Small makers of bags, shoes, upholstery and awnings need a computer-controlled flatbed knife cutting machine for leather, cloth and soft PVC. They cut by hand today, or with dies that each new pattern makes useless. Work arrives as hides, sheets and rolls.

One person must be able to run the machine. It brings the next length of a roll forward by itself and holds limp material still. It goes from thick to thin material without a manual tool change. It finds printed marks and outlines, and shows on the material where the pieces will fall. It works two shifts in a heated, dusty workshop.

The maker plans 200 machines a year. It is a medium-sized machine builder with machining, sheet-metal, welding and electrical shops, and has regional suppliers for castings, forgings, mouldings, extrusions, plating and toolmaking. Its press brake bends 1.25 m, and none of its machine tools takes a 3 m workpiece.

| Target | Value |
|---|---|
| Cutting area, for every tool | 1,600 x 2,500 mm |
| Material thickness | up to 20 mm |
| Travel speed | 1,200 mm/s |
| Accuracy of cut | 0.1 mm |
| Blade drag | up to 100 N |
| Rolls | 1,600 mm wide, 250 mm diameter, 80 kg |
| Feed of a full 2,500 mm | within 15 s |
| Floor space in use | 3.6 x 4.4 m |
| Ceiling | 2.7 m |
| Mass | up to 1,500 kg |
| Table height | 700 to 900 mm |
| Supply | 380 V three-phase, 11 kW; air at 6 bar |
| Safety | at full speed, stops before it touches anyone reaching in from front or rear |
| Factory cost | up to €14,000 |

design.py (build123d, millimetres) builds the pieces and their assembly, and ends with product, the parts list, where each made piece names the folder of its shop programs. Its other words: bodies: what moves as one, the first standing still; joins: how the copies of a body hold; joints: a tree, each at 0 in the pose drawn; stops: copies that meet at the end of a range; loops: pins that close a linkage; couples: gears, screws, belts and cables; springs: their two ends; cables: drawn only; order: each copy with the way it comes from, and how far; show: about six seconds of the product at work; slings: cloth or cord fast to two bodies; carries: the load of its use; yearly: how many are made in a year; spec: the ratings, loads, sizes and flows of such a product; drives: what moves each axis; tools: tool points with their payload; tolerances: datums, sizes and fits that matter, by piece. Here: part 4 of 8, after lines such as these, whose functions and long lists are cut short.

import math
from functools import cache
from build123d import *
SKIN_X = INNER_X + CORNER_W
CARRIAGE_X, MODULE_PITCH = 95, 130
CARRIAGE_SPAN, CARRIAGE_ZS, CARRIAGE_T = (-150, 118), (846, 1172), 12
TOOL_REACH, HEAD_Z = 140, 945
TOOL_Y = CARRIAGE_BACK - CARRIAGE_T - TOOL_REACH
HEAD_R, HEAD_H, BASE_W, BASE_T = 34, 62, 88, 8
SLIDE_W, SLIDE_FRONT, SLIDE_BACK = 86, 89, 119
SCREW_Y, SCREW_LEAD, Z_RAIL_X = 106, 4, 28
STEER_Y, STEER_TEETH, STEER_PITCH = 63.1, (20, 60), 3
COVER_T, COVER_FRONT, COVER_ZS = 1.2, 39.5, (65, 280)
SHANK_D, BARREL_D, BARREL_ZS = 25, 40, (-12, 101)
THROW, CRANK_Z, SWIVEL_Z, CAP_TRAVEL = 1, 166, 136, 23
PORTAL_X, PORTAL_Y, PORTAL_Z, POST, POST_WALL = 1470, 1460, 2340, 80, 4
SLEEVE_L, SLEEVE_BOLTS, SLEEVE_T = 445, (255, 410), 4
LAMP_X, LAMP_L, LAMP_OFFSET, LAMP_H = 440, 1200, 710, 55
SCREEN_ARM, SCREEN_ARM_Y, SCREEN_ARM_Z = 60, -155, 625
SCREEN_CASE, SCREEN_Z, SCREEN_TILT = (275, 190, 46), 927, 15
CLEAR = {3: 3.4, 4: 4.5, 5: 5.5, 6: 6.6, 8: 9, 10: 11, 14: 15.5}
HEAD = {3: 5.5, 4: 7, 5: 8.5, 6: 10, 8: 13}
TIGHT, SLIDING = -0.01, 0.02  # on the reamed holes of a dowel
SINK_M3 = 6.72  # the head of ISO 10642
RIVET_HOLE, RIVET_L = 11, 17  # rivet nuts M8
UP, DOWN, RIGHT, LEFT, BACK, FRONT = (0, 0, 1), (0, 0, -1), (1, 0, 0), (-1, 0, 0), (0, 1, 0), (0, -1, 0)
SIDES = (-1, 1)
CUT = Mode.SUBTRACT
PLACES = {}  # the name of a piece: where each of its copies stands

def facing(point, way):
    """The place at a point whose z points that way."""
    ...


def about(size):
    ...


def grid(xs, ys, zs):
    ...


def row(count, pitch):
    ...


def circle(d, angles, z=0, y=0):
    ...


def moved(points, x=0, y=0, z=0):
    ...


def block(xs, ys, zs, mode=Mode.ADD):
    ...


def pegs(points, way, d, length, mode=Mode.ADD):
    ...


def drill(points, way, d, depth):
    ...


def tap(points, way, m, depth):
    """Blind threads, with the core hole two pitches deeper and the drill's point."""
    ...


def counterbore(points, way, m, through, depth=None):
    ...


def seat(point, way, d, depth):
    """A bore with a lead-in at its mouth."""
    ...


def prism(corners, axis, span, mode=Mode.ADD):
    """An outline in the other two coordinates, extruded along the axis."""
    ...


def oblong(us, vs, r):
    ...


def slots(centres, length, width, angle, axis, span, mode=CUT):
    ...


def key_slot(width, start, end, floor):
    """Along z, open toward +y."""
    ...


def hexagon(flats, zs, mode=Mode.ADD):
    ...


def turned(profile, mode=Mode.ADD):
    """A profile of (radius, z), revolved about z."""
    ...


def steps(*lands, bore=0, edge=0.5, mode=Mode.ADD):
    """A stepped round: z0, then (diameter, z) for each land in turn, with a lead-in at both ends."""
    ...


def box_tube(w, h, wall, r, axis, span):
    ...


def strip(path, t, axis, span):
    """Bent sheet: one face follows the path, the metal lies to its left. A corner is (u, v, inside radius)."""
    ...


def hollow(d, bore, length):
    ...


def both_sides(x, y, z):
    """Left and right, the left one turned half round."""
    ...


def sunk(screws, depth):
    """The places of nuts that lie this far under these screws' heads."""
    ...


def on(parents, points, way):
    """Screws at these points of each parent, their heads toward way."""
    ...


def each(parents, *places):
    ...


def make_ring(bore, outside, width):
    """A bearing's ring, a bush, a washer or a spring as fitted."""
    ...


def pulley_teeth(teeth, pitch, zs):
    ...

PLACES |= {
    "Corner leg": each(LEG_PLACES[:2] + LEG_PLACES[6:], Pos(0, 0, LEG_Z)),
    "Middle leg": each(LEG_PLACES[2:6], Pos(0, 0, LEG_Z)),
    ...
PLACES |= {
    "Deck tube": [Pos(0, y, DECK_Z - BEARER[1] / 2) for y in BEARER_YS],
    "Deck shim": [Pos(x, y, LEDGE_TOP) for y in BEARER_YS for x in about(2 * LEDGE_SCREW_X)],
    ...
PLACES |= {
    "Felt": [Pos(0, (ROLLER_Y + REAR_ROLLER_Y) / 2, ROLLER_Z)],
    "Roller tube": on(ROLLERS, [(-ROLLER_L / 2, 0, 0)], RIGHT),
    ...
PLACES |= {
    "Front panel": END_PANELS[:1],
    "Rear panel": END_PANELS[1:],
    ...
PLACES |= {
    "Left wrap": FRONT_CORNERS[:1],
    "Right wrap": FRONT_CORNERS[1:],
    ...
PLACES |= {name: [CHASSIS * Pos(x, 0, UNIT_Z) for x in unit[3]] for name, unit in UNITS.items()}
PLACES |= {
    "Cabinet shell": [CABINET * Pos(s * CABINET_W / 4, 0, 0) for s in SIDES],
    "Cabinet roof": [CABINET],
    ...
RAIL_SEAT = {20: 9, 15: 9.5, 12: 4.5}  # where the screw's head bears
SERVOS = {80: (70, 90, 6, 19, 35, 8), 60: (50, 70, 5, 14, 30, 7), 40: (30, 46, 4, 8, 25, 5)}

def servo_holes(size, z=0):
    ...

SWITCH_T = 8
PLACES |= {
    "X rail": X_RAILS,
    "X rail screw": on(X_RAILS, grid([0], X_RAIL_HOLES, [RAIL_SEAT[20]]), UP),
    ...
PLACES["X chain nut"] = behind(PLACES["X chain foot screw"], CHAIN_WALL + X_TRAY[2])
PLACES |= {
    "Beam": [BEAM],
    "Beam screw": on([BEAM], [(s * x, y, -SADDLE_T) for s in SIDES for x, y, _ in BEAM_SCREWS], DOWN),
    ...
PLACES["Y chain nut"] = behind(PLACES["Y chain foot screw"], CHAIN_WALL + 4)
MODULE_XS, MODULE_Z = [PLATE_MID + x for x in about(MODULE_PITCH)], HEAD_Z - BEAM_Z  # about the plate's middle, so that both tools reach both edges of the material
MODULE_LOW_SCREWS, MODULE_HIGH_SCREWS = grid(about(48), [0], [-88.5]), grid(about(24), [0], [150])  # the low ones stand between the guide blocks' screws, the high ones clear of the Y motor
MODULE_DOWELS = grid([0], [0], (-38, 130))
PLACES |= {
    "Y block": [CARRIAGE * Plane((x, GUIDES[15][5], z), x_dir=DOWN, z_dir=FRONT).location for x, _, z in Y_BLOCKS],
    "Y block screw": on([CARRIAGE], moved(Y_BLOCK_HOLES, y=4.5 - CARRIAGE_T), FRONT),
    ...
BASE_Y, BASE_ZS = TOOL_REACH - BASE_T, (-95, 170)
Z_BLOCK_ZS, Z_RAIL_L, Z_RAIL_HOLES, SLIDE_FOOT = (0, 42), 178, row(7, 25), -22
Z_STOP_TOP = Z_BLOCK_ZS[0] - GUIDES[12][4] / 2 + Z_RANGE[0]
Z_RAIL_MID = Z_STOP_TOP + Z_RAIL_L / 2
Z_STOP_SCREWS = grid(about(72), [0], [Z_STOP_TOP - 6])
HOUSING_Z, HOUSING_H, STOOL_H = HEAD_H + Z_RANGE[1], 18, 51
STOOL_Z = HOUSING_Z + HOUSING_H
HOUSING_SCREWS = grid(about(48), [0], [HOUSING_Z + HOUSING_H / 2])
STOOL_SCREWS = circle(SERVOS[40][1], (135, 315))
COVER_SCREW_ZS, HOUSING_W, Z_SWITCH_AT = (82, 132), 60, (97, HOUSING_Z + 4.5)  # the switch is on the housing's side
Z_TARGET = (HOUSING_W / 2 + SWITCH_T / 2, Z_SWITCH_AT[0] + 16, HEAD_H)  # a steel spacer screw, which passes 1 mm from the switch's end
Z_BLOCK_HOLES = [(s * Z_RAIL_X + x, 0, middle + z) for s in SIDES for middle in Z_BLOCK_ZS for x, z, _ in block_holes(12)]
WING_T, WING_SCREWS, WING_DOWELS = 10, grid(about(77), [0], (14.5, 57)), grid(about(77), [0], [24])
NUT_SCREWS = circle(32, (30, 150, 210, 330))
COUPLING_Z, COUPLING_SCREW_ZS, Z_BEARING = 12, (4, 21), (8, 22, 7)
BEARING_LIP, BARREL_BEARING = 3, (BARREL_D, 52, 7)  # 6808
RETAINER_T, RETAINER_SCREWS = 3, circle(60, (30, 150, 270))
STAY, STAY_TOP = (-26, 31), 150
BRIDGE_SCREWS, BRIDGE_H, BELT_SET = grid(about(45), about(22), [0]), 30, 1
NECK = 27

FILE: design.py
@cache
def make_head_body():
    wing = SLIDE_FRONT - WING_T
    right = [(HEAD_R, 0), (HEAD_R, 32, 3), (NECK, 43, 9), (NECK, wing, 7.5), (SLIDE_W / 2, wing), (SLIDE_W / 2, SLIDE_FRONT)]
    with BuildPart() as p:
        prism(right + [(-c[0], *c[1:]) for c in right[::-1]], "z", (0, HEAD_H))
        pegs([(0, 0, 0)], UP, 2 * HEAD_R, HEAD_H)
        drill([(0, 0, 0)], UP, 48, HEAD_H)
        seat((0, 0, HEAD_H), DOWN, BARREL_BEARING[1], HEAD_H - BEARING_LIP)
        tap(moved(RETAINER_SCREWS, z=HEAD_H), DOWN, 3, 7)
        tap(moved(BRIDGE_SCREWS, 0, STEER_Y, HEAD_H), DOWN, 4, 11)
        tap([(*STAY, HEAD_H)], DOWN, 5, 11)
        drill(moved(WING_SCREWS, y=SLIDE_FRONT), FRONT, CLEAR[4], WING_T)
        drill(moved(WING_DOWELS, y=SLIDE_FRONT), FRONT, 4 + SLIDING, WING_T)
    return p.part


SPACER_L = HEAD_H - BEARING_LIP - 2 * BARREL_BEARING[2]
INNER_SPACER, OUTER_SPACER = (BARREL_D + 0.1, 43.6), (45, 51.9)  # the outer one keeps the inner within the barrel's lead-in


@cache
def make_spacer(bore, outside):
    with BuildPart() as p:
        steps(0, (outside, SPACER_L), bore=bore, edge=0.3)
    return p.part


@cache
def make_retainer():
    with BuildPart() as p:
        hollow(2 * HEAD_R, 48, RETAINER_T)
        with Locations(*moved(RETAINER_SCREWS, z=RETAINER_T)):
            CounterSinkHole(CLEAR[3] / 2, SINK_M3 / 2, RETAINER_T, 90)
    return p.part


RING_NUT_ZS, RING_LOCK_Z = (86, 100), 8.5
TOOL_SCREW_Z, DRIVE_PIN_R = -6, 15.5


@cache
def make_barrel():
    """Toughened to 32 HRC and ground. M40 x 1.5 at the top; a hole in its top face takes the tool's drive pin."""
    with BuildPart() as p:
        steps(BARREL_ZS[0], (BARREL_D, -1), (43, BEARING_LIP), (BARREL_D, 80), (37.5, 84), (BARREL_D, BARREL_ZS[1]), bore=SHANK_D, edge=1)
        drill([(0, -BARREL_D / 2, TOOL_SCREW_Z)], BACK, 5, 10)
        drill([(DRIVE_PIN_R, 0, BARREL_ZS[1])], DOWN, 3.1, 7)
    return p.part


@cache
def make_steer_pulley(large):
    """HTD 3M; the origin is level with the head's top. The large one's flange is below and the small one's above,
    so that the closed belt slides on. The head of the large one's screw is the C switch's target."""
    teeth = STEER_TEETH[large]
    with BuildPart() as p:
        pulley_teeth(teeth, STEER_PITCH, (5, 15))
        pegs([(0, 0, 4 if large else 15)], UP, 61 if large else 23, 1)
        pegs([(0, 0, 15)], UP, 56 if large else 16, 9 if large else 8)
        if large:
            pegs([(0, 0, 0)], UP, 43, 4)
        drill([(0, 0, 0)], UP, (BARREL_D if large else 8) + 0.03, 24)
        drill([(0, 0, 20 if large else 19.5)], BACK, 4 if large else 3, 30)
    return p.part


@cache
def make_ring_nut():
    """Knurled; M40 x 1.5, with a locking screw."""
    with BuildPart() as p:
        steps(0, (50, 3), (58, RING_NUT_ZS[1] - RING_NUT_ZS[0]), bore=BARREL_D, edge=1)
        drill([(0, 29, RING_LOCK_Z)], FRONT, 4, 12)
    return p.part


SHIELD_SCREWS = grid((16, 0), [0], [22])


@cache
def make_bridge():
    """Carries the steering motor over its pulley and belt. It slides in its slots, to tension the belt."""
    with BuildPart() as p:
        block(about(58), about(40), (0, BRIDGE_H))
        block(about(37), about(40), (0, 18), CUT)
        drill([(0, 0, 0)], UP, SERVOS[40][0], BRIDGE_H)
        for width, floor in ((CLEAR[4], 0), (HEAD[4] + 1, BRIDGE_H - 4.5)):
            slots([screw[:2] for screw in BRIDGE_SCREWS], width + 2 * BELT_SET, width, 90, "z", (floor, BRIDGE_H))
        drill(servo_holes(40, BRIDGE_H), DOWN, 4, 12)
        tap(moved(SHIELD_SCREWS, y=-20), BACK, 3, 5.5)
    return p.part


@cache
def make_shield():
    """Closes the cover's window behind the tool."""
    with BuildPart() as p:
        prism(oblong(about(COVER_WINDOW[0] - 2), (18, 74), 2), "y", (-COVER_T, 0))
        prism(oblong((28, 40), (10, 29), 2), "y", (-COVER_T, 0), CUT)  # for the switch's lead
        drill(SHIELD_SCREWS, FRONT, CLEAR[3], COVER_T)
    return p.part


@cache
def make_stay():
    """Keeps a motor-driven tool's case from turning; M5 at its foot."""
    with BuildPart() as p:
        steps(-9, (5, -2), (3.8, 0), (6, STAY_TOP - HEAD_H))
    return p.part


COVER_W, COVER_BEVEL, COVER_WINDOW = BASE_W + 2 * COVER_T, 9, (74, 66)
TOOL_LEAD = (62, 258)  # where a tool's cable leaves the cover
COVER_DEPTH, COVER_H = TOOL_REACH - 0.5 - COVER_FRONT, COVER_ZS[1] - COVER_ZS[0]


@cache
def make_module_cover():
    """Front and sides; the origin is under the middle of its front. The head rises into the window."""
    w, eaves = COVER_W / 2, COVER_H - COVER_BEVEL - 1
    with BuildPart() as p:
        strip([(-w, COVER_DEPTH), (-w, 0, 2), (w, 0, 2), (w, COVER_DEPTH)], COVER_T, "z", (0, eaves))
        prism([(3.7 - w, eaves), (w - 3.7, eaves), (w - 3.7, eaves + 3.2), (w - 9.7, COVER_H - COVER_T), (9.7 - w, COVER_H - COVER_T), (3.7 - w, eaves + 3.2)], "y", (0, COVER_T))
        prism(oblong(about(COVER_WINDOW[0]), (-10, COVER_WINDOW[1]), 3), "y", (0, COVER_T), CUT)
        for s in SIDES:
            drill([(s * w, BASE_Y + BASE_T / 2 - COVER_FRONT, z - COVER_ZS[0]) for z in COVER_SCREW_ZS], (-s, 0, 0), 3.6, COVER_T)
        drill([(-w, TOOL_LEAD[0] - COVER_FRONT, TOOL_LEAD[1] - COVER_ZS[0])], RIGHT, 11, COVER_T)
    return p.part


ROOF_PLUG = (-8, 22)


@cache
def make_cover_roof():
    w, eaves = COVER_W / 2, -COVER_BEVEL - 1
    with BuildPart() as p:
        strip([(w, eaves + 0.9), (w - COVER_BEVEL, 0, COVER_T), (COVER_BEVEL - w, 0, COVER_T), (-w, eaves + 0.9)], COVER_T, "y", (0, COVER_DEPTH))
        drill([(*ROOF_PLUG, 0)], DOWN, 12, COVER_T)
    return p.part


@cache
def make_roof_plug():
    with BuildPart() as p:
        steps(-COVER_T - 2, (13.5, -COVER_T), (12, 0), (24, 2.5), edge=0.7)
    return p.part


MODULES = [Pos(CARRIAGE_X + x, TOOL_Y, HEAD_Z) for x in MODULE_XS]
BASES, Z_SCREWS = each(MODULES, Pos(0, BASE_Y, 0)), each(MODULES, Pos(0, SCREW_Y, 0))
Z_RAILS = each(BASES, *[facing((s * Z_RAIL_X, 0, Z_RAIL_MID), FRONT) for s in SIDES])
Z_SERVOS = each(Z_SCREWS, Pos(0, 0, STOOL_Z + STOOL_H))
Z_SWITCHES = on(MODULES, [(HOUSING_W / 2, *Z_SWITCH_AT)], RIGHT)
Z_BEARINGS = each(Z_SCREWS, Pos(0, 0, STOOL_Z - 14), Pos(0, 0, STOOL_Z - 7))
BARREL_BEARINGS = each(MODULES, Pos(0, 0, BEARING_LIP), Pos(0, 0, HEAD_H - BARREL_BEARING[2]))
BRIDGES = each(MODULES, Pos(0, STEER_Y, HEAD_H))
C_SERVOS = each(BRIDGES, Pos(0, 0, BRIDGE_H))
PLACES |= {
    "Module base": BASES,
    "Module low screw": on(BASES, moved(MODULE_LOW_SCREWS, y=-7), FRONT),
    "Module dowel": on(BASES, moved(MODULE_DOWELS, y=BASE_T + CARRIAGE_T), FRONT),
    "Module high screw": on(BASES, moved(MODULE_HIGH_SCREWS, y=BASE_T + CARRIAGE_T), BACK),
    "Z rail": Z_RAILS,
    "Z rail screw": on(Z_RAILS, grid([0], Z_RAIL_HOLES, [RAIL_SEAT[12]]), UP),
    "Z block": on(BASES, grid(about(2 * Z_RAIL_X), [0], Z_BLOCK_ZS), FRONT),

    "Z block screw": on(MODULES, moved(Z_BLOCK_HOLES, y=SLIDE_FRONT + 13), FRONT),
    "Z stop": each(BASES, Pos(0, 0, Z_STOP_TOP)),
    "Z stop screw": on(BASES, moved(Z_STOP_SCREWS, y=-5.5), FRONT),
    "Z slide": Z_SCREWS,
    "Z target screw": on(MODULES, [Z_TARGET], UP),
    "Head dowel": on(MODULES, moved(WING_DOWELS, y=SLIDE_FRONT + 7), FRONT),
    "Ball screw": each(Z_SCREWS, Pos(0, 0, STOOL_Z - 14)),
    "Ball nut": each(Z_SCREWS, Pos(0, 0, SLIDE_FOOT)),
    "Ball nut screw": on(Z_SCREWS, moved(NUT_SCREWS, z=SLIDE_FOOT - 8), DOWN),
    "Z housing": each(Z_SCREWS, Pos(0, 0, HOUSING_Z)),
    "Z housing screw": on(BASES, moved(HOUSING_SCREWS, y=BASE_T - 4.5), BACK),
    "Z bearing outer": Z_BEARINGS,
    "Z bearing inner": Z_BEARINGS,
    "Z lock nut": each(Z_SCREWS, Pos(0, 0, STOOL_Z)),
    "Z coupling": each(Z_SCREWS, Pos(0, 0, STOOL_Z + COUPLING_Z)),
    "Coupling screw": on(each(Z_SCREWS, Pos(0, 0, STOOL_Z + COUPLING_Z)), grid([0], [-9], COUPLING_SCREW_ZS), FRONT),
    "Z stool": each(Z_SCREWS, Pos(0, 0, STOOL_Z)),
    "Z stool screw": on(Z_SERVOS, moved(STOOL_SCREWS, z=-11), UP),
    "Z servo": Z_SERVOS,
    "Z rotor": Z_SERVOS,
    "Z servo screw": on(Z_SERVOS, servo_holes(40, SERVOS[40][5]), UP),
    "Z switch": Z_SWITCHES,
    "Z switch screw": each(Z_SWITCHES, Pos(0, 0, SWITCH_T - 3.5)),
    "Head body": MODULES,
    "Head screw": on(MODULES, moved(WING_SCREWS, y=SLIDE_FRONT - WING_T), FRONT),
    "Barrel bearing outer": BARREL_BEARINGS,
    "Barrel bearing inner": BARREL_BEARINGS,
    "Outer spacer": each(MODULES, Pos(0, 0, BEARING_LIP + BARREL_BEARING[2])),
    "Inner spacer": each(MODULES, Pos(0, 0, BEARING_LIP + BARREL_BEARING[2])),
    "Retainer": each(MODULES, Pos(0, 0, HEAD_H)),
    "Retainer screw": on(MODULES, moved(RETAINER_SCREWS, z=HEAD_H + RETAINER_T), UP),
    "Barrel": MODULES,
    "Barrel pulley": each(MODULES, Pos(0, 0, HEAD_H)),
    "Barrel pulley screw": on(MODULES, [(0, 37.5 / 2 + 10, HEAD_H + 20)], BACK),
    "Ring nut": each(MODULES, Pos(0, 0, RING_NUT_ZS[0])),
    "Ring nut screw": on(MODULES, [(0, BARREL_D / 2 + 8, RING_NUT_ZS[0] + RING_LOCK_Z)], BACK),
    "Steering belt": each(MODULES, Pos(0, 0, HEAD_H + 5.5)),
    "Bridge": BRIDGES,
    "Bridge screw": on(BRIDGES, moved(BRIDGE_SCREWS, z=BRIDGE_H - 4.5), UP),
    "C servo": C_SERVOS,
    "C rotor": C_SERVOS,
    "C servo screw": on(C_SERVOS, servo_holes(40, SERVOS[40][5]), UP),
    "C pulley": BRIDGES,
    "C pulley screw": on(BRIDGES, [(0, 8, 19.5)], BACK),
    "Shield": each(BRIDGES, Pos(0, -20, 0)),
    "Shield screw": on(BRIDGES, moved(SHIELD_SCREWS[:1], y=-20 - COVER_T), FRONT),
    "C switch": on(BRIDGES, moved(SHIELD_SCREWS[1:], y=-20 - COVER_T), FRONT),
    "C switch screw": on(BRIDGES, moved(SHIELD_SCREWS[1:], y=-20 - COVER_T - SWITCH_T + 3.5), FRONT),
    "Stay rod": each(MODULES, Pos(*STAY, HEAD_H)),
    "Module cover": each(MODULES, Pos(0, COVER_FRONT, COVER_ZS[0])),
    "Cover roof": each(MODULES, Pos(0, COVER_FRONT, COVER_ZS[1])),
    "Roof plug": each(MODULES, Pos(ROOF_PLUG[0], COVER_FRONT + ROOF_PLUG[1], COVER_ZS[1])),
    "Cover grommet": on(MODULES, [(-COVER_W / 2, *TOOL_LEAD)], LEFT),
    "Module cover screw": [base * facing((s * COVER_W / 2, BASE_T / 2, z), (s, 0, 0)) for base in BASES for s in SIDES for z in COVER_SCREW_ZS],
}


# ---------------------------------------------------------------- tools, in the module's coordinates
# Every screw of the oscillating tool, and every set screw on a shaft, goes in with thread locker.
NOSE_Z, PLUNGER_D, PLUNGER_TOP, CHUCK_D, CHUCK_TOP, BLADE_TIP = -59, 8, 126, 14, -41, -85
ANODISED = 0.04  # what hard anodising adds to the plunger's diameter, and takes from its slot
CHUCK_Z = NOSE_Z + 2 * THROW  # at the bottom of its stroke the chuck is flush with the nose
BUSH, PLUNGER_PLAY = (PLUNGER_D, 12, 12), 0.04  # ISO 2795, H7 once pressed in; the coated plunger's running clearance
COLLAR_TOP, CASE_Z, CASE_D, CASE_BORE, CASE_TOP, KNOB_Z = 105, 109, 48, 34, 200, 127
CASE_BEARING, CRANK_BEARING, PRESS = (SHANK_D, 37, 7), (6, 15, 5), 0.01  # 6805 and 696; the interference of outer rings in aluminium
CASE_PLATE_T, CAP_SOLE, SOLE_ANGLE = 3, 4.5, 20
CAP_D, CAP_ZS, CAP_PIN_Z, KEY_PIN_Z, BLADE_SCREW_Z = 36, (-87, -45), -51, 40, -51
NOSE_SLEEVE_Z, SPRING_TOP = -48, BARREL_ZS[0] - 2
DRAG_NOSE_D, DRAG_NOSE_ZS = 20, (-64, -16)
RECESS_TOP = {True: CHUCK_TOP + 1, False: CHUCK_TOP}  # the drag knife's plunger is drawn up against it
BUSH_ZS = {True: (RECESS_TOP[True], 111), False: (RECESS_TOP[False], 112)}
SHAFT_TOP = {True: 126, False: KNOB_Z}
# Slots along z, open toward +y: width, from, to, floor
CAP_SLOT = (3.1, CAP_PIN_Z - 1.55, CAP_PIN_Z + CAP_TRAVEL + 1.55, SHANK_D / 2 - 3.1)
KEY_SLOT = (3.04 + ANODISED, KEY_PIN_Z + THROW - 4, KEY_PIN_Z + THROW + 4, PLUNGER_D / 2 - 2.5)
TOOL_SEAT = 1.5  # the depth of the recess in a shank that the tool's set screw enters


@cache
def make_tool_shaft(oscillating):
    """A 25 mm tool shank. The oscillating tool's guides the glide cap and has a journal for the crank case; the drag knife's has a slim nose, and a head for the knob."""
    shank, top, recess = SHANK_D - 0.03, SHAFT_TOP[oscillating], RECESS_TOP[oscillating]
    nose = [NOSE_Z] if oscillating else [DRAG_NOSE_ZS[0], (DRAG_NOSE_D, DRAG_NOSE_ZS[1])]
    head = [(36, COLLAR_TOP), (27, CASE_Z), (SHANK_D, CASE_Z + 14), (23.9, CASE_Z + 15.3), (SHANK_D - 0.2, top)] if oscillating else [(40, 108), (37, top)]
    with BuildPart() as p:
        steps(*nose, (shank, BARREL_ZS[1]), *head, bore=11)
        drill([(0, 0, nose[0])], UP, CHUCK_D + 1, recess - nose[0])
        drill([(0, 0, recess)], UP, BUSH[1], BUSH[2])
        drill([(0, 0, top)], DOWN, BUSH[1], top - BUSH_ZS[oscillating][1])
        if oscillating:
            key_slot(*CAP_SLOT)
        drill([(-SHANK_D / 2, 0, BLADE_SCREW_Z)], RIGHT, 5.5, 8)
        drill([(0, SHANK_D / 2, KEY_PIN_Z)], FRONT, 3, 10)
        drill([(0, -SHANK_D / 2, TOOL_SCREW_Z)], BACK, 5.2, TOOL_SEAT)
        drill([(DRIVE_PIN_R, 0, BARREL_ZS[1])], UP, 3, top - BARREL_ZS[1] if not oscillating else COLLAR_TOP - BARREL_ZS[1])
    return p.part


@cache
def make_plunger():
    """Light, at 29 g; a hardened pin in its slot keeps the blade's direction within 1 degree."""
    with BuildPart() as p:
        steps(CHUCK_Z, (CHUCK_D, CHUCK_TOP), (PLUNGER_D - PLUNGER_PLAY - ANODISED, PLUNGER_TOP))
        drill([(0, 0, CHUCK_Z)], UP, 6.1, 13)  # the blade's clip
        drill([(-CHUCK_D / 2, 0, BLADE_SCREW_Z)], RIGHT, 4, 6)
        tap([(0, 0, PLUNGER_TOP)], DOWN, 4, 10)
        key_slot(*KEY_SLOT)
    return p.part


BLADE_T, BLADE_W = 0.63, 5.5


@cache
def make_blade_clip():
    with BuildPart() as p:
        pegs([(0, 0, 0)], UP, 6, 13)
        block(about(BLADE_T), (-3, BLADE_W / 2), (0, 12), CUT)
        drill([(0, 0, BLADE_SCREW_Z - CHUCK_Z)], LEFT, 4.2, 3)
    return p.part


@cache
def make_blade():
    """Its tip is at z = 0, on the +y side; the slanted edge faces -y, and is ground from both sides."""
    length, edge = CHUCK_Z + 12 - BLADE_TIP, 23
    with BuildPart() as p:
        prism([(BLADE_W / 2, 0), (BLADE_W / 2, length), (-BLADE_W / 2, length), (-BLADE_W / 2, edge)], "x", about(BLADE_T))
        with Locations(Pos(0, BLADE_W / 2, 0) * Rot(math.degrees(math.atan2(BLADE_W, edge)), 0, 0)):
            for s in SIDES:
                add(make_bevel(s, edge), mode=CUT)
    return p.part


def make_bevel(side, length):
    with BuildPart(mode=Mode.PRIVATE) as p:
        prism([(side * 0.02, 0), (side * BLADE_T, 0), (side * BLADE_T, 3)], "z", (-2, length + 8))
    return p.part


@cache
def make_glide_cap():
    """Rides up on the material with its saucer sole, holds it down and guards the blade; it bares 21 mm of the blade at the top of the stroke."""
    (foot, top), r, flat = CAP_ZS, CAP_D / 2, 5.5
    grooves = [(r - depth, z + dz) for z in (-72, -68, -64) for depth, dz in ((0, 0), (0.75, 0), (0.75, 2), (0, 2))]
    with BuildPart() as p:
        turned([(4.5, foot), (flat, foot), (r, foot + (r - flat) * math.tan(math.radians(SOLE_ANGLE))), *grooves, (r, top - 0.5), (r - 0.5, top), (4.5, top)])
        drill([(0, 0, top)], DOWN, SHANK_D + 0.05, top - foot - CAP_SOLE)
        drill([(0, r, CAP_PIN_Z)], FRONT, 3, 8)
        drill([(-r, 0, BLADE_SCREW_Z)], RIGHT, 5.5, 8)  # for the blade screw's key
    return p.part


@cache
def make_nose_sleeve():
    """The spring's cup, which the spring holds up against the barrel. It keeps fibres out of the coils, and the glide cap rises into it."""
    with BuildPart() as p:
        steps(NOSE_SLEEVE_Z, (BARREL_D, BARREL_ZS[0]), bore=SHANK_D + 0.05)
        drill([(0, 0, NOSE_SLEEVE_Z)], UP, CAP_D + 0.6, SPRING_TOP - NOSE_SLEEVE_Z)
    return p.part


CAP_SPRING_D, CAP_SPRING_WIRE = 32, 1.1


@cache
def make_cap_spring():
    """The room that its coils take."""
    return make_ring(CAP_SPRING_D - 2 * CAP_SPRING_WIRE, CAP_SPRING_D, SPRING_TOP - CAP_ZS[1])


@cache
def make_circlip():
    with BuildPart() as p:
        hollow(28.5, 23.9, 1.2)
        block(about(4), (0, 15), (0, 1.2), CUT)
    return p.part


CASE_FLAT, SPIGOT_D, SPIGOT_H, SPIGOT_PLAY = 22, 40, 8, 0.05  # the flat is on the case's back
LUG_Z, LUG_H, LUG_BACK, LUG_SINK = 126, 10, 37, 8
LUG_SCREWS = grid(about(10), [CASE_FLAT], [LUG_Z + LUG_H / 2])
KNIFE_MOTOR_D, KNIFE_MOTOR_ZS, MOTOR_FLANGE_T, KNIFE_MOTOR_HOLES = 32, (-12, 16), 3, about(42)  # the motor's ends, from its flange
CRANK_SEAT_Y, CRANK_RELIEF = -21.5, (11, 0.5)  # the floor of the second bearing's seat, and the recess in it that clears the inner ring
CASE_SCREWS = circle(43, (45, 135, 225, 315))
OIL_HOLE = (CASE_D / 2 - 0.5, 0, 130)


@cache
def make_crank_case():
    """The tool's round body. The motor goes in from the flat on its back; the second bearing's seat is bored in line with it, and leaves the front unbroken."""
    top, wall = CASE_TOP + SPIGOT_H, (CASE_D - CASE_BORE) / 2
    with BuildPart() as p:
        steps(CASE_Z, (CASE_D, CASE_TOP), (SPIGOT_D - SPIGOT_PLAY, top), bore=CASE_BORE)
        seat((0, 0, CASE_Z), UP, CASE_BEARING[1] - PRESS, 2 * CASE_BEARING[2])
        block(about(CASE_D), (CASE_FLAT, CASE_D / 2), (CASE_Z, top), CUT)
        drill([(0, CASE_FLAT, CRANK_Z)], FRONT, KNIFE_MOTOR_D, CASE_FLAT)
        drill([(0, 0, CRANK_Z)], FRONT, CRANK_BEARING[1] - PRESS, -CRANK_SEAT_Y)
        drill([(0, CRANK_SEAT_Y, CRANK_Z)], FRONT, *CRANK_RELIEF)
        drill(grid([0], [CASE_FLAT], [CRANK_Z + z for z in KNIFE_MOTOR_HOLES]) + LUG_SCREWS, FRONT, 3, wall)
        drill([OIL_HOLE], RIGHT, 8, 1)
        drill([OIL_HOLE], LEFT, 4, wall)
        tap(moved(CASE_SCREWS, z=CASE_Z), UP, 3, 6)
    return p.part


@cache
def make_case_plate():
    """Clamps the outer rings in the crank case, against the knife's push."""
    with BuildPart() as p:
        hollow(CASE_D + 4, 33, CASE_PLATE_T)
        with Locations(*moved(CASE_SCREWS, z=CASE_PLATE_T)):
            CounterSinkHole(CLEAR[3] / 2, SINK_M3 / 2, CASE_PLATE_T, 90)
    return p.part


@cache
def make_stay_lug():
    """Reaches from the case's back to the stay rod."""
    end = STAY[0] - 7
    with BuildPart() as p:
        block((end, 10), (CASE_FLAT, LUG_BACK), (LUG_Z, LUG_Z + LUG_H))
        drill([(*STAY, LUG_Z)], UP, 6.1, LUG_H)
        counterbore(moved(LUG_SCREWS, y=LUG_BACK - CASE_FLAT), FRONT, 3, LUG_BACK - CASE_FLAT, LUG_SINK)
        drill([(end, STAY[1], LUG_Z + LUG_H / 2)], RIGHT, 3, STAY[0] - end)
    return p.part


@cache
def make_knife_motor():
    """A flat motor with a two-eared flange, which lies on z = 0."""
    face, back = KNIFE_MOTOR_ZS
    with BuildPart() as p:
        steps(face, (KNIFE_MOTOR_D - 0.04, back))
        slots([(0, 0)], 2 * KNIFE_MOTOR_HOLES[1] + 9, 14, 90, "z", (0, MOTOR_FLANGE_T), Mode.ADD)
        drill(grid([0], KNIFE_MOTOR_HOLES, [0]), UP, CLEAR[3], MOTOR_FLANGE_T)
        drill([(0, 0, face)], UP, 6.06, back - face - 1)
        drill([(0, 0, face + 7)], UP, 16.6, 14)
    return p.part


# The crank: 46 g go up and down, and 42 g turn 1 mm off the axis. The counterweights' 66 g mm balance all that turns and half of the rest, which leaves 85 N at
# 18000 rpm. The rod's bearing (C 2.9 kN) sees 220 N at the peak and 165 N in the mean, for an L10 of 5000 h.
ROD_BEARING, CRANK_SPACER, WEIGHT_R, WEIGHT_T, SHAFT_FLAT = (12, 24, 6), (12.1, 15, 1.5), 14, 3, 2.5  # 6901
ROD_PRESS = 0.03  # the rod's eye is shrunk on, and keeps its grip when the tool is hot; the bearing's C4 clearance allows for it
WEIGHT_Z = ROD_BEARING[2] / 2 + CRANK_SPACER[2]
ECCENTRIC_HEAD = (WEIGHT_Z + WEIGHT_T, WEIGHT_Z + WEIGHT_T + 6)
ECCENTRIC_SCREW_Z = sum(ECCENTRIC_HEAD) / 2


@cache
def make_knife_rotor():
    """Its long shaft has a flat, and runs through the crank. Its end slides into the second bearing, where retaining compound holds it."""
    (face, back), end = KNIFE_MOTOR_ZS, CRANK_SEAT_Y - CASE_FLAT + 0.5
    with BuildPart() as p:
        steps(end, (6 - SLIDING, end + 6), (6, face + 7.05), (16, face + 20.95), (6, back - 2))
        block(about(6), (-3, -SHAFT_FLAT), [z - ECCENTRIC_SCREW_Z - CASE_FLAT for z in about(8)], CUT)
    return p.part


@cache
def make_eccentric():
    """Turned about its journal. Its bore lies one throw off that, and slides on the motor's shaft."""
    with BuildPart() as p:
        steps(-ECCENTRIC_HEAD[0], (ROD_BEARING[0] + PRESS, ECCENTRIC_HEAD[0]), (15, ECCENTRIC_HEAD[1]), edge=0.3)
        drill([(0, -THROW, ECCENTRIC_HEAD[1])], DOWN, 6 + SLIDING, sum(ECCENTRIC_HEAD))
        drill([(0, 7.5, ECCENTRIC_SCREW_Z)], FRONT, 3, 8)
    return p.part


WEIGHT_BORE = 11.97  # 0.04 tight on the journal


@cache
def make_counterweight():
    """Pressed on the journal; its half disc lies about the motor's axis, away from the throw."""
    with BuildPart() as p:
        pegs([(0, -THROW, 0)], UP, 2 * WEIGHT_R, WEIGHT_T)
        block(about(2 * WEIGHT_R), (-THROW, WEIGHT_R), (0, WEIGHT_T), CUT)
        pegs([(0, 0, 0)], UP, 17, WEIGHT_T)
        drill([(0, 0, 0)], UP, WEIGHT_BORE, WEIGHT_T)
    return p.part


ROD_L, ROD_FOOT = CRANK_Z + THROW - SWIVEL_Z, 25


@cache
def make_connecting_rod():
    """Its eye is the origin; it hangs toward -y."""
    with BuildPart() as p:
        pegs([(0, 0, -4)], UP, ROD_BEARING[1] + 5, 8)
        block(about(9), (-ROD_FOOT, 0), about(8))
        fillet([e for e in p.edges().filter_by(Axis.Z) if 13 < -e.center().Y < 14], 3.5)
        drill([(0, 0, -4)], UP, 21, 8)
        seat((0, 0, 4), DOWN, ROD_BEARING[1] - ROD_PRESS, 4 + ROD_BEARING[2] / 2)
        tap([(0, -ROD_FOOT, 0)], BACK, 4, 8)
    return p.part


@cache
def make_swivel_ball():
    with BuildPart() as p:
        Sphere(4)
        pegs([(0, 0, 0)], DOWN, 4, SWIVEL_Z - PLUNGER_TOP + 8)
        hexagon(7, (PLUNGER_TOP - SWIVEL_Z, PLUNGER_TOP - SWIVEL_Z + 3))
    return p.part


@cache
def make_swivel_socket():
    with BuildPart() as p:
        steps(-2.8, (12, ROD_L - ROD_FOOT), (4, ROD_L - ROD_FOOT + 6.5))
        Sphere(4.02, mode=CUT)
    return p.part


TOOL_TOP, TOOL_ROOF_T, TOOL_COVER_BORE, TOOL_GLAND = 233, 3, 32, (0, 2 - CASE_D / 2, 221)
GLAND_THREAD, GLAND_SEAT = (12, 1.5), 18
DRIVER, DRIVER_SCREWS = (22, 20, 28), grid(about(14), [0], [0])
TOOL_COVER_SCREWS = [(x, 0, CASE_TOP + SPIGOT_H / 2) for x in about(CASE_D)]


@cache
def make_knife_driver():
    """Potted; it hangs under the cover's roof, which takes its heat."""
    with BuildPart() as p:
        prism(oblong(about(DRIVER[0]), about(DRIVER[1]), 2), "z", (-DRIVER[2], 0))
        drill(DRIVER_SCREWS, DOWN, 3, 7)
    return p.part


@cache
def make_tool_cover():
    """A round cap, flush with the case. Two set screws hold it on the spigot; the gland's thread is M12 x 1.5."""
    r, roof = CASE_D / 2, TOOL_TOP - TOOL_ROOF_T
    with BuildPart() as p:
        turned([(0, CASE_TOP), (r - 0.5, CASE_TOP), (r, CASE_TOP + 0.5), (r, TOOL_TOP - 2), (r - 2, TOOL_TOP), (0, TOOL_TOP)])
        seat((0, 0, CASE_TOP), UP, SPIGOT_D, SPIGOT_H + 0.5)
        drill([(0, 0, CASE_TOP)], UP, TOOL_COVER_BORE, roof - CASE_TOP)
        drill(TOOL_COVER_SCREWS[:1], RIGHT, 3, CASE_D)
        drill([TOOL_GLAND], FRONT, GLAND_SEAT, 2)
        drill([TOOL_GLAND], BACK, GLAND_THREAD[0], 10)
        with Locations(*moved(DRIVER_SCREWS, z=TOOL_TOP)):
            CounterSinkHole(CLEAR[3] / 2, SINK_M3 / 2, TOOL_ROOF_T, 90)
    return p.part


@cache
def make_oil_plug():
    """Closes the hole through which the swivel and the upper bush are oiled."""
    with BuildPart() as p:
        steps(-6, (4, 0), (7, 2), (12, 10))
    return p.part


@cache
def make_knob():
    """Knurled; its M4 stud draws the drag knife's plunger up."""
    with BuildPart() as p:
        steps(-9, (4, -1.6), (3, 0), (18, 2), (11, 12), (22, 22))
    return p.part


KNIFE, DRAG = MODULES
CASE_PLACE, CASE_PLATE = KNIFE * Pos(0, 0, CASE_Z), KNIFE * facing((0, 0, CASE_Z), DOWN)
KNIFE_MOTOR = KNIFE * facing((0, CASE_FLAT, CRANK_Z), BACK)
CRANK_PIN = KNIFE * facing((0, 0, CRANK_Z + THROW), FRONT)
CRANK_END = KNIFE * facing((0, CRANK_SEAT_Y, CRANK_Z), BACK)
CASE_BEARINGS = each([CASE_PLACE], Pos(0, 0, 0), Pos(0, 0, CASE_BEARING[2]))
PLACES |= {
    "Knife shaft": [KNIFE],
    "Drag shaft": [DRAG],
    "Tool set screw": on(MODULES, [(0, TOOL_SEAT - SHANK_D / 2 - 8, TOOL_SCREW_Z)], FRONT),
    "Drive pin": each(MODULES, Pos(DRIVE_PIN_R, 0, COLLAR_TOP - 10)),
    "Plunger bush": [tool * Pos(0, 0, z) for tool, kind in zip(MODULES, (True, False)) for z in BUSH_ZS[kind]],
    "Plunger": MODULES,
    "Key pin": on(MODULES, [(0, KEY_SLOT[3] + 0.2, KEY_PIN_Z)], BACK),
    "Blade clip": each(MODULES, Pos(0, 0, CHUCK_Z)),
    "Blade": each(MODULES, Pos(0, 0, BLADE_TIP)),
    "Blade screw": on(MODULES, [(-BLADE_T / 2 - 6, 0, BLADE_SCREW_Z)], LEFT),
    "Nose sleeve": [KNIFE],
    "Glide cap": [KNIFE],
    "Cap pin": on([KNIFE], [(0, CAP_D / 2 - 0.2, CAP_PIN_Z)], BACK),
    "Cap spring": [KNIFE * Pos(0, 0, CAP_ZS[1])],
    "Draw knob": [DRAG * Pos(0, 0, KNOB_Z)],
    "Case bearing outer": CASE_BEARINGS,
    "Case bearing inner": CASE_BEARINGS,
    "Circlip": [CASE_PLACE * Pos(0, 0, 2 * CASE_BEARING[2])],
    "Crank case": [KNIFE],
    "Oil plug": on([KNIFE], [OIL_HOLE], RIGHT),
    "Case plate": [CASE_PLATE],
    "Case plate screw": on([CASE_PLATE], moved(CASE_SCREWS, z=CASE_PLATE_T), UP),
    "Crank bearing outer": [CRANK_END],
    "Crank bearing inner": [CRANK_END],
    "Stay lug": [KNIFE],
    "Stay lug screw": on([KNIFE], moved(LUG_SCREWS, y=LUG_BACK - CASE_FLAT - LUG_SINK), BACK),
    "Stay set screw": on([KNIFE], [(STAY[0] - 7, STAY[1], LUG_Z + LUG_H / 2)], LEFT),
    "Knife motor": [KNIFE_MOTOR],
    "Knife rotor": [KNIFE_MOTOR],
    "Knife motor screw": on([KNIFE_MOTOR], grid([0], KNIFE_MOTOR_HOLES, [MOTOR_FLANGE_T]), UP),
    "Eccentric": [CRANK_PIN],
    "Eccentric screw": on([CRANK_PIN], [(0, SHAFT_FLAT - THROW + 6, ECCENTRIC_SCREW_Z)], BACK),
    "Counterweight": each([CRANK_PIN], Pos(0, 0, WEIGHT_Z), Pos(0, 0, -WEIGHT_Z - WEIGHT_T)),
    "Crank spacer": each([CRANK_PIN], Pos(0, 0, ROD_BEARING[2] / 2), Pos(0, 0, -WEIGHT_Z)),
    "Rod bearing outer": [CRANK_PIN * Pos(0, 0, -ROD_BEARING[2] / 2)],
    "Rod bearing inner": [CRANK_PIN * Pos(0, 0, -ROD_BEARING[2] / 2)],
    "Connecting rod": [CRANK_PIN],
    "Swivel socket": [KNIFE * Pos(0, 0, SWIVEL_Z)],
    "Swivel ball": [KNIFE * Pos(0, 0, SWIVEL_Z)],
    "Knife driver": [KNIFE * Pos(0, 0, TOOL_TOP - TOOL_ROOF_T)],
    "Knife driver screw": on([KNIFE], moved(DRIVER_SCREWS, z=TOOL_TOP), UP),
    "Tool cover": [KNIFE],
    "Tool cover screw": sunk([KNIFE * facing(screw, (s, 0, 0)) for s, screw in zip(SIDES, TOOL_COVER_SCREWS)], SPIGOT_PLAY / 2),
    "Tool gland": on([KNIFE], [TOOL_GLAND], FRONT),
}


# ---------------------------------------------------------------- vision portal
FLOOR_PLATE, FLOOR_T, FLOOR_EARTH = (240, 590), 12, (-70, 0, 0)
POST_L = PORTAL_Z - POST / 2 - 1 - FLOOR_T
CROSSBAR_L = 2 * (PORTAL_X - POST / 2 - 1)
SLEEVE_HALF, SLEEVE_RS, STRIP_T, STRIP_W = 44, (45, 165), 3, 79.5
LAMP_ARM, ARM_PLATE_T = (70, 55), 5
ARM_PLATE_SCREWS = grid(about(120), about(44), [0])
LAMP_SCREW_YS = about(900)
CAMERA_X, CAMERA_PLATE_SCREWS = 8, grid((28, 56), [0], [0])
HANGER_X, HANGER_SCREWS = 183, [(-26, 0, -18), (22, 0, 18)]


@cache
def make_floor_plate():
    with BuildPart() as p:
        prism(oblong(about(FLOOR_PLATE[0]), about(FLOOR_PLATE[1]), 10), "z", (0, FLOOR_T))
        drill(grid(about(FLOOR_PLATE[0] - 50), about(FLOOR_PLATE[1] - 50), [0]), UP, 14, FLOOR_T)  # for floor anchors
        drill([FLOOR_EARTH], UP, 6, FLOOR_T)
    return p.part


@cache
def make_post():
    with BuildPart() as p:
        box_tube(POST, POST, POST_WALL, 6, "z", (0, POST_L))
        for s in SIDES:
            drill(grid([0], [s * POST / 2], [PORTAL_Z - FLOOR_T - z for z in SLEEVE_BOLTS]), (0, -s, 0), RIVET_HOLE, POST_WALL)
    return p.part


@cache
def make_crossbar():
    with BuildPart() as p:
        box_tube(POST, POST, POST_WALL, 6, "x", about(CROSSBAR_L))
        for s in SIDES:
            drill(grid([k * (PORTAL_X - x) for k in SIDES for x in SLEEVE_BOLTS], [s * POST / 2], [0]), (0, -s, 0), RIVET_HOLE, POST_WALL)
            drill(moved(ARM_PLATE_SCREWS, s * LAMP_X, 0, -POST / 2), UP, RIVET_HOLE, POST_WALL)
        drill(moved(CAMERA_PLATE_SCREWS, CAMERA_X, 0, -POST / 2), UP, RIVET_HOLE, POST_WALL)
        drill(moved(HANGER_SCREWS, HANGER_X - PORTAL_X, -POST / 2), BACK, RIVET_HOLE, POST_WALL)
    return p.part


@cache
def make_sleeve_plate(hanger):
    """The origin is where post and crossbar would cross; the crossbar lies toward +x."""
    h, length = SLEEVE_HALF, SLEEVE_L
    with BuildPart() as p:
        prism([(-h, -length), (h, -length), (h, -h, SLEEVE_RS[1]), (length, -h), (length, h), (-h, h, SLEEVE_RS[0])], "y", about(SLEEVE_T))
        holes = [q for d in SLEEVE_BOLTS for q in ((d, 0, 0), (0, 0, -d))] + (moved(HANGER_SCREWS, HANGER_X) if hanger else [])
        drill(moved(holes, y=-SLEEVE_T / 2), BACK, CLEAR[8], SLEEVE_T)
        slots([(112, 4)], 22, 8, 0, "y", about(SLEEVE_T))  # for cable ties
        slots([(-4, -112)], 22, 8, 90, "y", about(SLEEVE_T))
    return p.part


@cache
def make_sleeve_back():
    h = SLEEVE_HALF
    with BuildPart() as p:
        strip([(SLEEVE_L, h), (-h, h, SLEEVE_RS[0] - STRIP_T), (-h, -SLEEVE_L)], STRIP_T, "y", (0, STRIP_W))
    return p.part


@cache
def make_sleeve_strip():
    with BuildPart() as p:
        block((SLEEVE_HALF + SLEEVE_RS[1], SLEEVE_L), (0, STRIP_W), about(STRIP_T))
    return p.part


@cache
def make_lamp_arm():
    with BuildPart() as p:
        box_tube(*LAMP_ARM, 2, 3, "y", about(2 * LAMP_OFFSET + LAMP_L - 4))
        holes = grid([0], [s * LAMP_OFFSET + y for s in SIDES for y in LAMP_SCREW_YS], [0])
        drill(moved(holes, z=-LAMP_ARM[1] / 2), UP, 7, 2)  # ISO 273 coarse for M6
        drill(moved(holes, z=LAMP_ARM[1] / 2), DOWN, 13, 2)
    return p.part


@cache
def make_lamp_arm_end():
    with BuildPart() as p:
        prism(oblong(about(LAMP_ARM[0]), about(LAMP_ARM[1]), 3), "y", about(2))
    return p.part


@cache
def make_arm_plate():
    with BuildPart() as p:
        prism(oblong(about(150), about(POST - 8), 6), "z", (-ARM_PLATE_T, 0))
        drill(ARM_PLATE_SCREWS, DOWN, CLEAR[8], ARM_PLATE_T)
    return p.part


LAMP_W = 90


@cache
def make_lamp():
    with BuildPart() as p:
        prism(oblong(about(LAMP_W), about(LAMP_L), 25), "z", (-LAMP_H, 0))
        prism(oblong(about(LAMP_W - 8), about(LAMP_L - 8), 21), "z", (-LAMP_H, -14), CUT)
        drill(grid([0], LAMP_SCREW_YS, [0]), DOWN, 6, 11)
    return p.part


@cache
def make_diffuser():
    with BuildPart() as p:
        prism(oblong(about(LAMP_W - 8), about(LAMP_L - 8), 21), "z", (-LAMP_H - 1, 3 - LAMP_H))
    return p.part


CAMERA_DROP = 82


@cache
def make_camera_angle():
    with BuildPart() as p:
        strip([(72, 0), (0, 0, 4), (0, -CAMERA_DROP - 22)], 4, "y", about(56))
        drill(CAMERA_PLATE_SCREWS, DOWN, CLEAR[8], 4)
        drill([(0, 0, -CAMERA_DROP)], RIGHT, 7, 4)
    return p.part


@cache
def make_portal_camera():
    """A reflex camera that looks down; its base lies on x = 0, with a 1/4-20 socket."""
    with BuildPart() as p:
        prism(oblong((0, 76), (-26, 34), 10), "y", (-60, 66))
        prism([(70, 32, 4), (100, 26, 6), (102, -30, 6), (70, -22)], "y", about(50))
        prism(oblong((0, 72), (-50, -20), 12), "y", (38, 66))
        with Locations((40, 0, 0)):
            add(make_zoom_lens())
        drill([(0, 0, 0)], RIGHT, 6.35, 9)
    return p.part


def make_zoom_lens():
    with BuildPart(mode=Mode.PRIVATE) as p:
        steps(-108, (66, -96), (62, -92), (69, -66), (65, -60), (69, -44), (62, -20), edge=1.5)
        drill([(0, 0, -108)], UP, 52, 5)
    return p.part


@cache
def make_thumb_screw(d, length, knob):
    """A star knob on a stud."""
    with BuildPart() as p:
        steps(-length, (d, 0), (0.45 * knob, 0.25 * knob), (knob, 0.55 * knob))
        drill(circle(1.16 * knob, range(0, 360, 60), 0.25 * knob), UP, 0.36 * knob, knob)
    return p.part


HANGER_T, HANGER_PIVOT, ROD_D = 5, -116, 16
DROP_ROD, CROSS_Z, CROSS_OFFSET = (38, 36), -228, 22
TILT_LOCKS, DROP_ROD_L, ROD_PINS = grid(about(40), [0], [0]), 186, (6, 176)
PROJECTOR_X, PROJECTOR_W, PROJECTOR_H, PROJECTOR_TOP, PROJECTOR_NOSE = 384, 310, 82, 153, (43, -168)
PROJECTOR_SCREWS = grid([0], about(200), about(180))
LENS_Y, MOUTH, MOUTH_SLANT, MOUTH_RIM, MOUTH_DEPTH = -70, (96, 80), 28, 3, 20  # the mouth is half an ellipse, which stands on the nose
MOUTH_PLANE = Plane(Pos(PROJECTOR_NOSE[0], LENS_Y, PROJECTOR_NOSE[1]) * Rot(0, -MOUTH_SLANT, 0))


@cache
def make_hanger():
    with BuildPart() as p:
        prism(oblong(about(96), (-152, 34), 4), "y", (-HANGER_T, 0))
        drill([*HANGER_SCREWS, (0, 0, HANGER_PIVOT)], FRONT, CLEAR[8], HANGER_T)
        slots([(x, HANGER_PIVOT) for x, _, _ in TILT_LOCKS], 12, CLEAR[6], 90, "y", (-HANGER_T, 0))
    return p.part


@cache
def make_tilt_block():
    """Aimed by its knob, then locked by two screws behind the knob."""
    with BuildPart() as p:
        block((-44, 56), (0, 55), about(50))
        tap(TILT_LOCKS, BACK, 6, 14)
        tap([(0, 0, 0)], BACK, 8, 22)
        drill([(*DROP_ROD, -25)], UP, ROD_D + 0.1, 50)
        drill([(56, DROP_ROD[1], 0)], LEFT, 6, 14)
    return p.part


@cache
def make_rod(length, pins=()):
    """The drop rod has a cross pin at each end, so that the projector can't fall when a knob is loosened."""
    with BuildPart() as p:
        pegs([(0, 0, 0)], UP, ROD_D, length)
        for z in pins:
            drill([(-ROD_D / 2, 0, z)], RIGHT, 4, ROD_D)
    return p.part


@cache
def make_cross_clamp():
    with BuildPart() as p:
        block(about(35), (-19, CROSS_OFFSET + 19), about(35))
        drill([(0, 0, -17.5)], UP, ROD_D + 0.1, 35)
        drill([(-17.5, CROSS_OFFSET, 0)], RIGHT, ROD_D + 0.1, 35)
        drill([(0, -19, 0)], BACK, 6, 14)
        drill([(0, CROSS_OFFSET + 19, 0)], FRONT, 6, 14)
        drill([(0, CROSS_OFFSET, -17.5)], UP, 6, 14)
    return p.part


@cache
def make_projector_plate():
    with BuildPart() as p:
        prism([(-310, -135, 8), (140, -135, 8), (140, 150, 8), (-160, 150, 8), (-310, 120, 8)], "x", (-4, 0))
        for z, length in ((44, 70), (-76, 56)):
            slots([(y - 248, z) for y in row(3, 40)], length, 28, 90, "x", (-4, 0))
        drill(PROJECTOR_SCREWS, LEFT, CLEAR[4], 4)
    return p.part


def half_ellipse(plane, high, half_width, base=0):
    with BuildSketch(plane, mode=Mode.PRIVATE) as sketch:
        Ellipse(high, half_width)
        with Locations((base, 0)):
            Rectangle(2 * high, 2 * half_width + 2, align=(Align.MAX, Align.CENTER), mode=CUT)
    return sketch.sketch


def funnel(rim, depth):
    """The sections of the hollow in the lens hood."""
    return [half_ellipse(MOUTH_PLANE.offset(z), MOUTH[0] - rim - 0.5 * z, MOUTH[1] - rim - z, rim + 0.5 * z) for z in (0, depth)]


@cache
def make_projector():
    """Its underside lies on x = 0. Its back sweeps down to a sharp nose, where a flared hood opens aslant round the lens."""
    top, side, high = PROJECTOR_TOP, -PROJECTOR_W / 2, PROJECTOR_H
    with BuildPart() as p:
        prism([(3, top, 4), (3, -138, 10), (*PROJECTOR_NOSE, 1), (high, -60, 300), (high, top, 6)], "y", about(PROJECTOR_W))
        flare = [half_ellipse(Plane.XY.offset(z).shift_origin((PROJECTOR_NOSE[0], LENS_Y, z)), *size) for z, size in ((-75, (58, 62)), (-10, (36, 40)))]
        loft([half_ellipse(MOUTH_PLANE, *MOUTH), *flare])
        loft(funnel(MOUTH_RIM, MOUTH_DEPTH), mode=CUT)
        pegs(PROJECTOR_SCREWS, RIGHT, 16, 4)
        prism(oblong((22, 68), (-48, 125), 3), "y", (side, side + 1.5), CUT)
        for z in row(16, 10.5):
            block((25, 65), (side, side + 12), (z + 35, z + 42), CUT)
        drill(grid([26], [side], (-59, 139)), BACK, 6, 5)  # the case's screws
        pegs([(high + 19, LENS_Y - 16, -82)], BACK, 18, 32)  # the focus wheel
        drill([(high + 19, LENS_Y - 16, -82)], BACK, 10, 3)
        pegs(grid([high - 1], [y + 75 for y in row(3, 22)], (4, 26)), RIGHT, 14, 2)  # keys
        drill(PROJECTOR_SCREWS, RIGHT, 4, 9)
    return p.part


@cache
def make_projector_lens():
    """The wide-angle dome in its black funnel."""
    with BuildPart() as p:
        loft(funnel(MOUTH_RIM, MOUTH_DEPTH))
        loft(funnel(MOUTH_RIM + 3, MOUTH_DEPTH - 3), mode=CUT)
        with BuildPart(mode=Mode.PRIVATE) as dome:
            turned([(0, 0), (31, 0), (31, -8, 2), (27, -8), (16, -20, 26), (0, -20)])
        with Locations(MOUTH_PLANE.location * Pos(MOUTH[0] / 2, 0, MOUTH_DEPTH - 2)):
            add(dome.part)
    return p.part


PORTAL = Pos(0, PORTAL_Y, PORTAL_Z)
SLEEVES = [PORTAL * Pos(-PORTAL_X, 0, 0), PORTAL * Pos(PORTAL_X, 0, 0) * Rot(0, 0, 180)]
SLEEVE_BACKS = [Pos(0, POST / 2 - STRIP_W, 0), Pos(0, -POST / 2, 0)]
STRIP_OFFSET = SLEEVE_HALF - STRIP_T / 2
SLEEVE_HOLES = [q for d in SLEEVE_BOLTS for q in ((d, 0, 0), (0, 0, -d))]
LAMP_ARMS = [PORTAL * Pos(s * LAMP_X, 0, -POST / 2 - ARM_PLATE_T - LAMP_ARM[1] / 2) for s in SIDES]
LAMPS = each(LAMP_ARMS, *[Pos(0, s * LAMP_OFFSET, -LAMP_ARM[1] / 2) for s in SIDES])
CAMERA_ANGLE = PORTAL * Pos(CAMERA_X, 0, -POST / 2)
HANGER = PORTAL * Pos(HANGER_X - PORTAL_X, -POST / 2 - SLEEVE_T, 0)
TILT_BLOCK = HANGER * Pos(0, 0, HANGER_PIVOT)
CROSS_CLAMP = HANGER * Pos(*DROP_ROD, CROSS_Z)
CROSS_REACH = PROJECTOR_X - HANGER_X - DROP_ROD[0]
PROJECTOR_PLACE = CROSS_CLAMP * Pos(CROSS_REACH, CROSS_OFFSET, -6)

PLACES |= {
    "Floor plate": both_sides(PORTAL_X, PORTAL_Y, 0),
    "Post": both_sides(PORTAL_X, PORTAL_Y, FLOOR_T),
    "Crossbar": [PORTAL],
    "Sleeve plate": [sleeve * Pos(0, s * (POST + SLEEVE_T) / 2, 0) for s, sleeve in zip((1, -1), SLEEVES)],
    "Splice plate": [SLEEVES[1] * Pos(0, (POST + SLEEVE_T) / 2, 0)],
    "Hanger splice plate": [SLEEVES[0] * Pos(0, -(POST + SLEEVE_T) / 2, 0)],
    "Sleeve back": [sleeve * back for sleeve, back in zip(SLEEVES, SLEEVE_BACKS)],
    "Sleeve strip": [sleeve * back * turn for sleeve, back in zip(SLEEVES, SLEEVE_BACKS) for turn in (Pos(0, 0, -STRIP_OFFSET), Pos(STRIP_OFFSET, 0, 0) * Rot(0, 90, 0))],
    "Sleeve screw": [facing((sleeve * Pos(q)).position + Vector(0, POST / 2 + SLEEVE_T, 0), BACK) for sleeve in SLEEVES for q in SLEEVE_HOLES],
    "Splice screw": [facing((sleeve * Pos(q)).position - Vector(0, POST / 2 + SLEEVE_T, 0), FRONT) for sleeve in SLEEVES for q in SLEEVE_HOLES],
    "Lamp arm": LAMP_ARMS,
    "Lamp arm end": each(LAMP_ARMS, *[Pos(0, s * (LAMP_OFFSET + LAMP_L / 2 - 1), 0) for s in SIDES]),
    "Arm plate": [PORTAL * Pos(s * LAMP_X, 0, -POST / 2) for s in SIDES],
    "Arm plate screw": on([PORTAL * Pos(s * LAMP_X, 0, -POST / 2 - ARM_PLATE_T) for s in SIDES], ARM_PLATE_SCREWS, DOWN),
    "Lamp": LAMPS,
    "Lamp diffuser": LAMPS,
    "Lamp screw": on(LAMPS, grid([0], LAMP_SCREW_YS, [2]), UP),
    "Camera angle": [CAMERA_ANGLE],
    "Camera angle screw": on([CAMERA_ANGLE], moved(CAMERA_PLATE_SCREWS, z=-4), DOWN),
    "Portal camera": [CAMERA_ANGLE * Pos(4, 0, -CAMERA_DROP)],
    "Tripod screw": on([CAMERA_ANGLE], [(0, 0, -CAMERA_DROP)], LEFT),
    "Hanger": [HANGER],
    "Hanger screw": on([HANGER], moved(HANGER_SCREWS, y=-HANGER_T), FRONT),
    "Tilt block": [TILT_BLOCK],
    "Tilt knob": on([TILT_BLOCK], [(0, -HANGER_T, 0)], FRONT),
    "Tilt lock screw": on([TILT_BLOCK], moved(TILT_LOCKS, y=-HANGER_T), FRONT),
    "Drop rod": [CROSS_CLAMP * Pos(0, 0, -30)],
    "Rod pin": on([CROSS_CLAMP * Pos(0, 0, -30)], grid([-12], [0], ROD_PINS), RIGHT),
    "Cross rod screw": on([CROSS_CLAMP], [(0, CROSS_OFFSET, -ROD_D / 2 - 10)], DOWN),
    "Cross clamp": [CROSS_CLAMP],
    "Cross rod": on([CROSS_CLAMP], [(-30, CROSS_OFFSET, 0)], RIGHT),
    "Rod knob": on([TILT_BLOCK], [(DROP_ROD[0] + ROD_D / 2 + 14, DROP_ROD[1], 0)], RIGHT) + on([CROSS_CLAMP], [(0, -ROD_D / 2 - 14, 0)], FRONT) + on([CROSS_CLAMP], [(0, CROSS_OFFSET + ROD_D / 2 + 14, 0)], BACK),
    "Projector plate": [PROJECTOR_PLACE],
    "Projector": [PROJECTOR_PLACE],
    "Projector lens": [PROJECTOR_PLACE],
    "Projector screw": on([PROJECTOR_PLACE], moved(PROJECTOR_SCREWS, x=-4), LEFT),
}
PLACES["Portal nut"] = (
    sunk(PLACES["Sleeve screw"] + PLACES["Splice screw"], SLEEVE_T) + sunk(PLACES["Arm plate screw"], ARM_PLATE_T) + sunk(PLACES["Camera angle screw"], 4)
    + sunk(PLACES["Hanger screw"], HANGER_T + SLEEVE_T))


# ---------------------------------------------------------------- touchscreen on its arm
ARM_T, ARM_END, ARM_RS, MOUNT_T = 3, 300, (50, 8), 6
TILT = math.tan(math.radians(SCREEN_TILT))
SCREEN_X = SKIN_X + MOUNT_T + SCREEN_ARM / 2
BEZEL, SCREEN_WINDOW = (212, 148), (196, 134)
CASE_SCREW_YS, CASE_SCREW_Z = about(120), 10
BEZEL_SCREWS = grid(about(204), about(100), [0])


def arm_top(y):
    """The underside of the case over the arm; y from the arm's front, z from its underside."""
    return SCREEN_Z - SCREEN_ARM_Z + (y - SCREEN_ARM / 2) * TILT
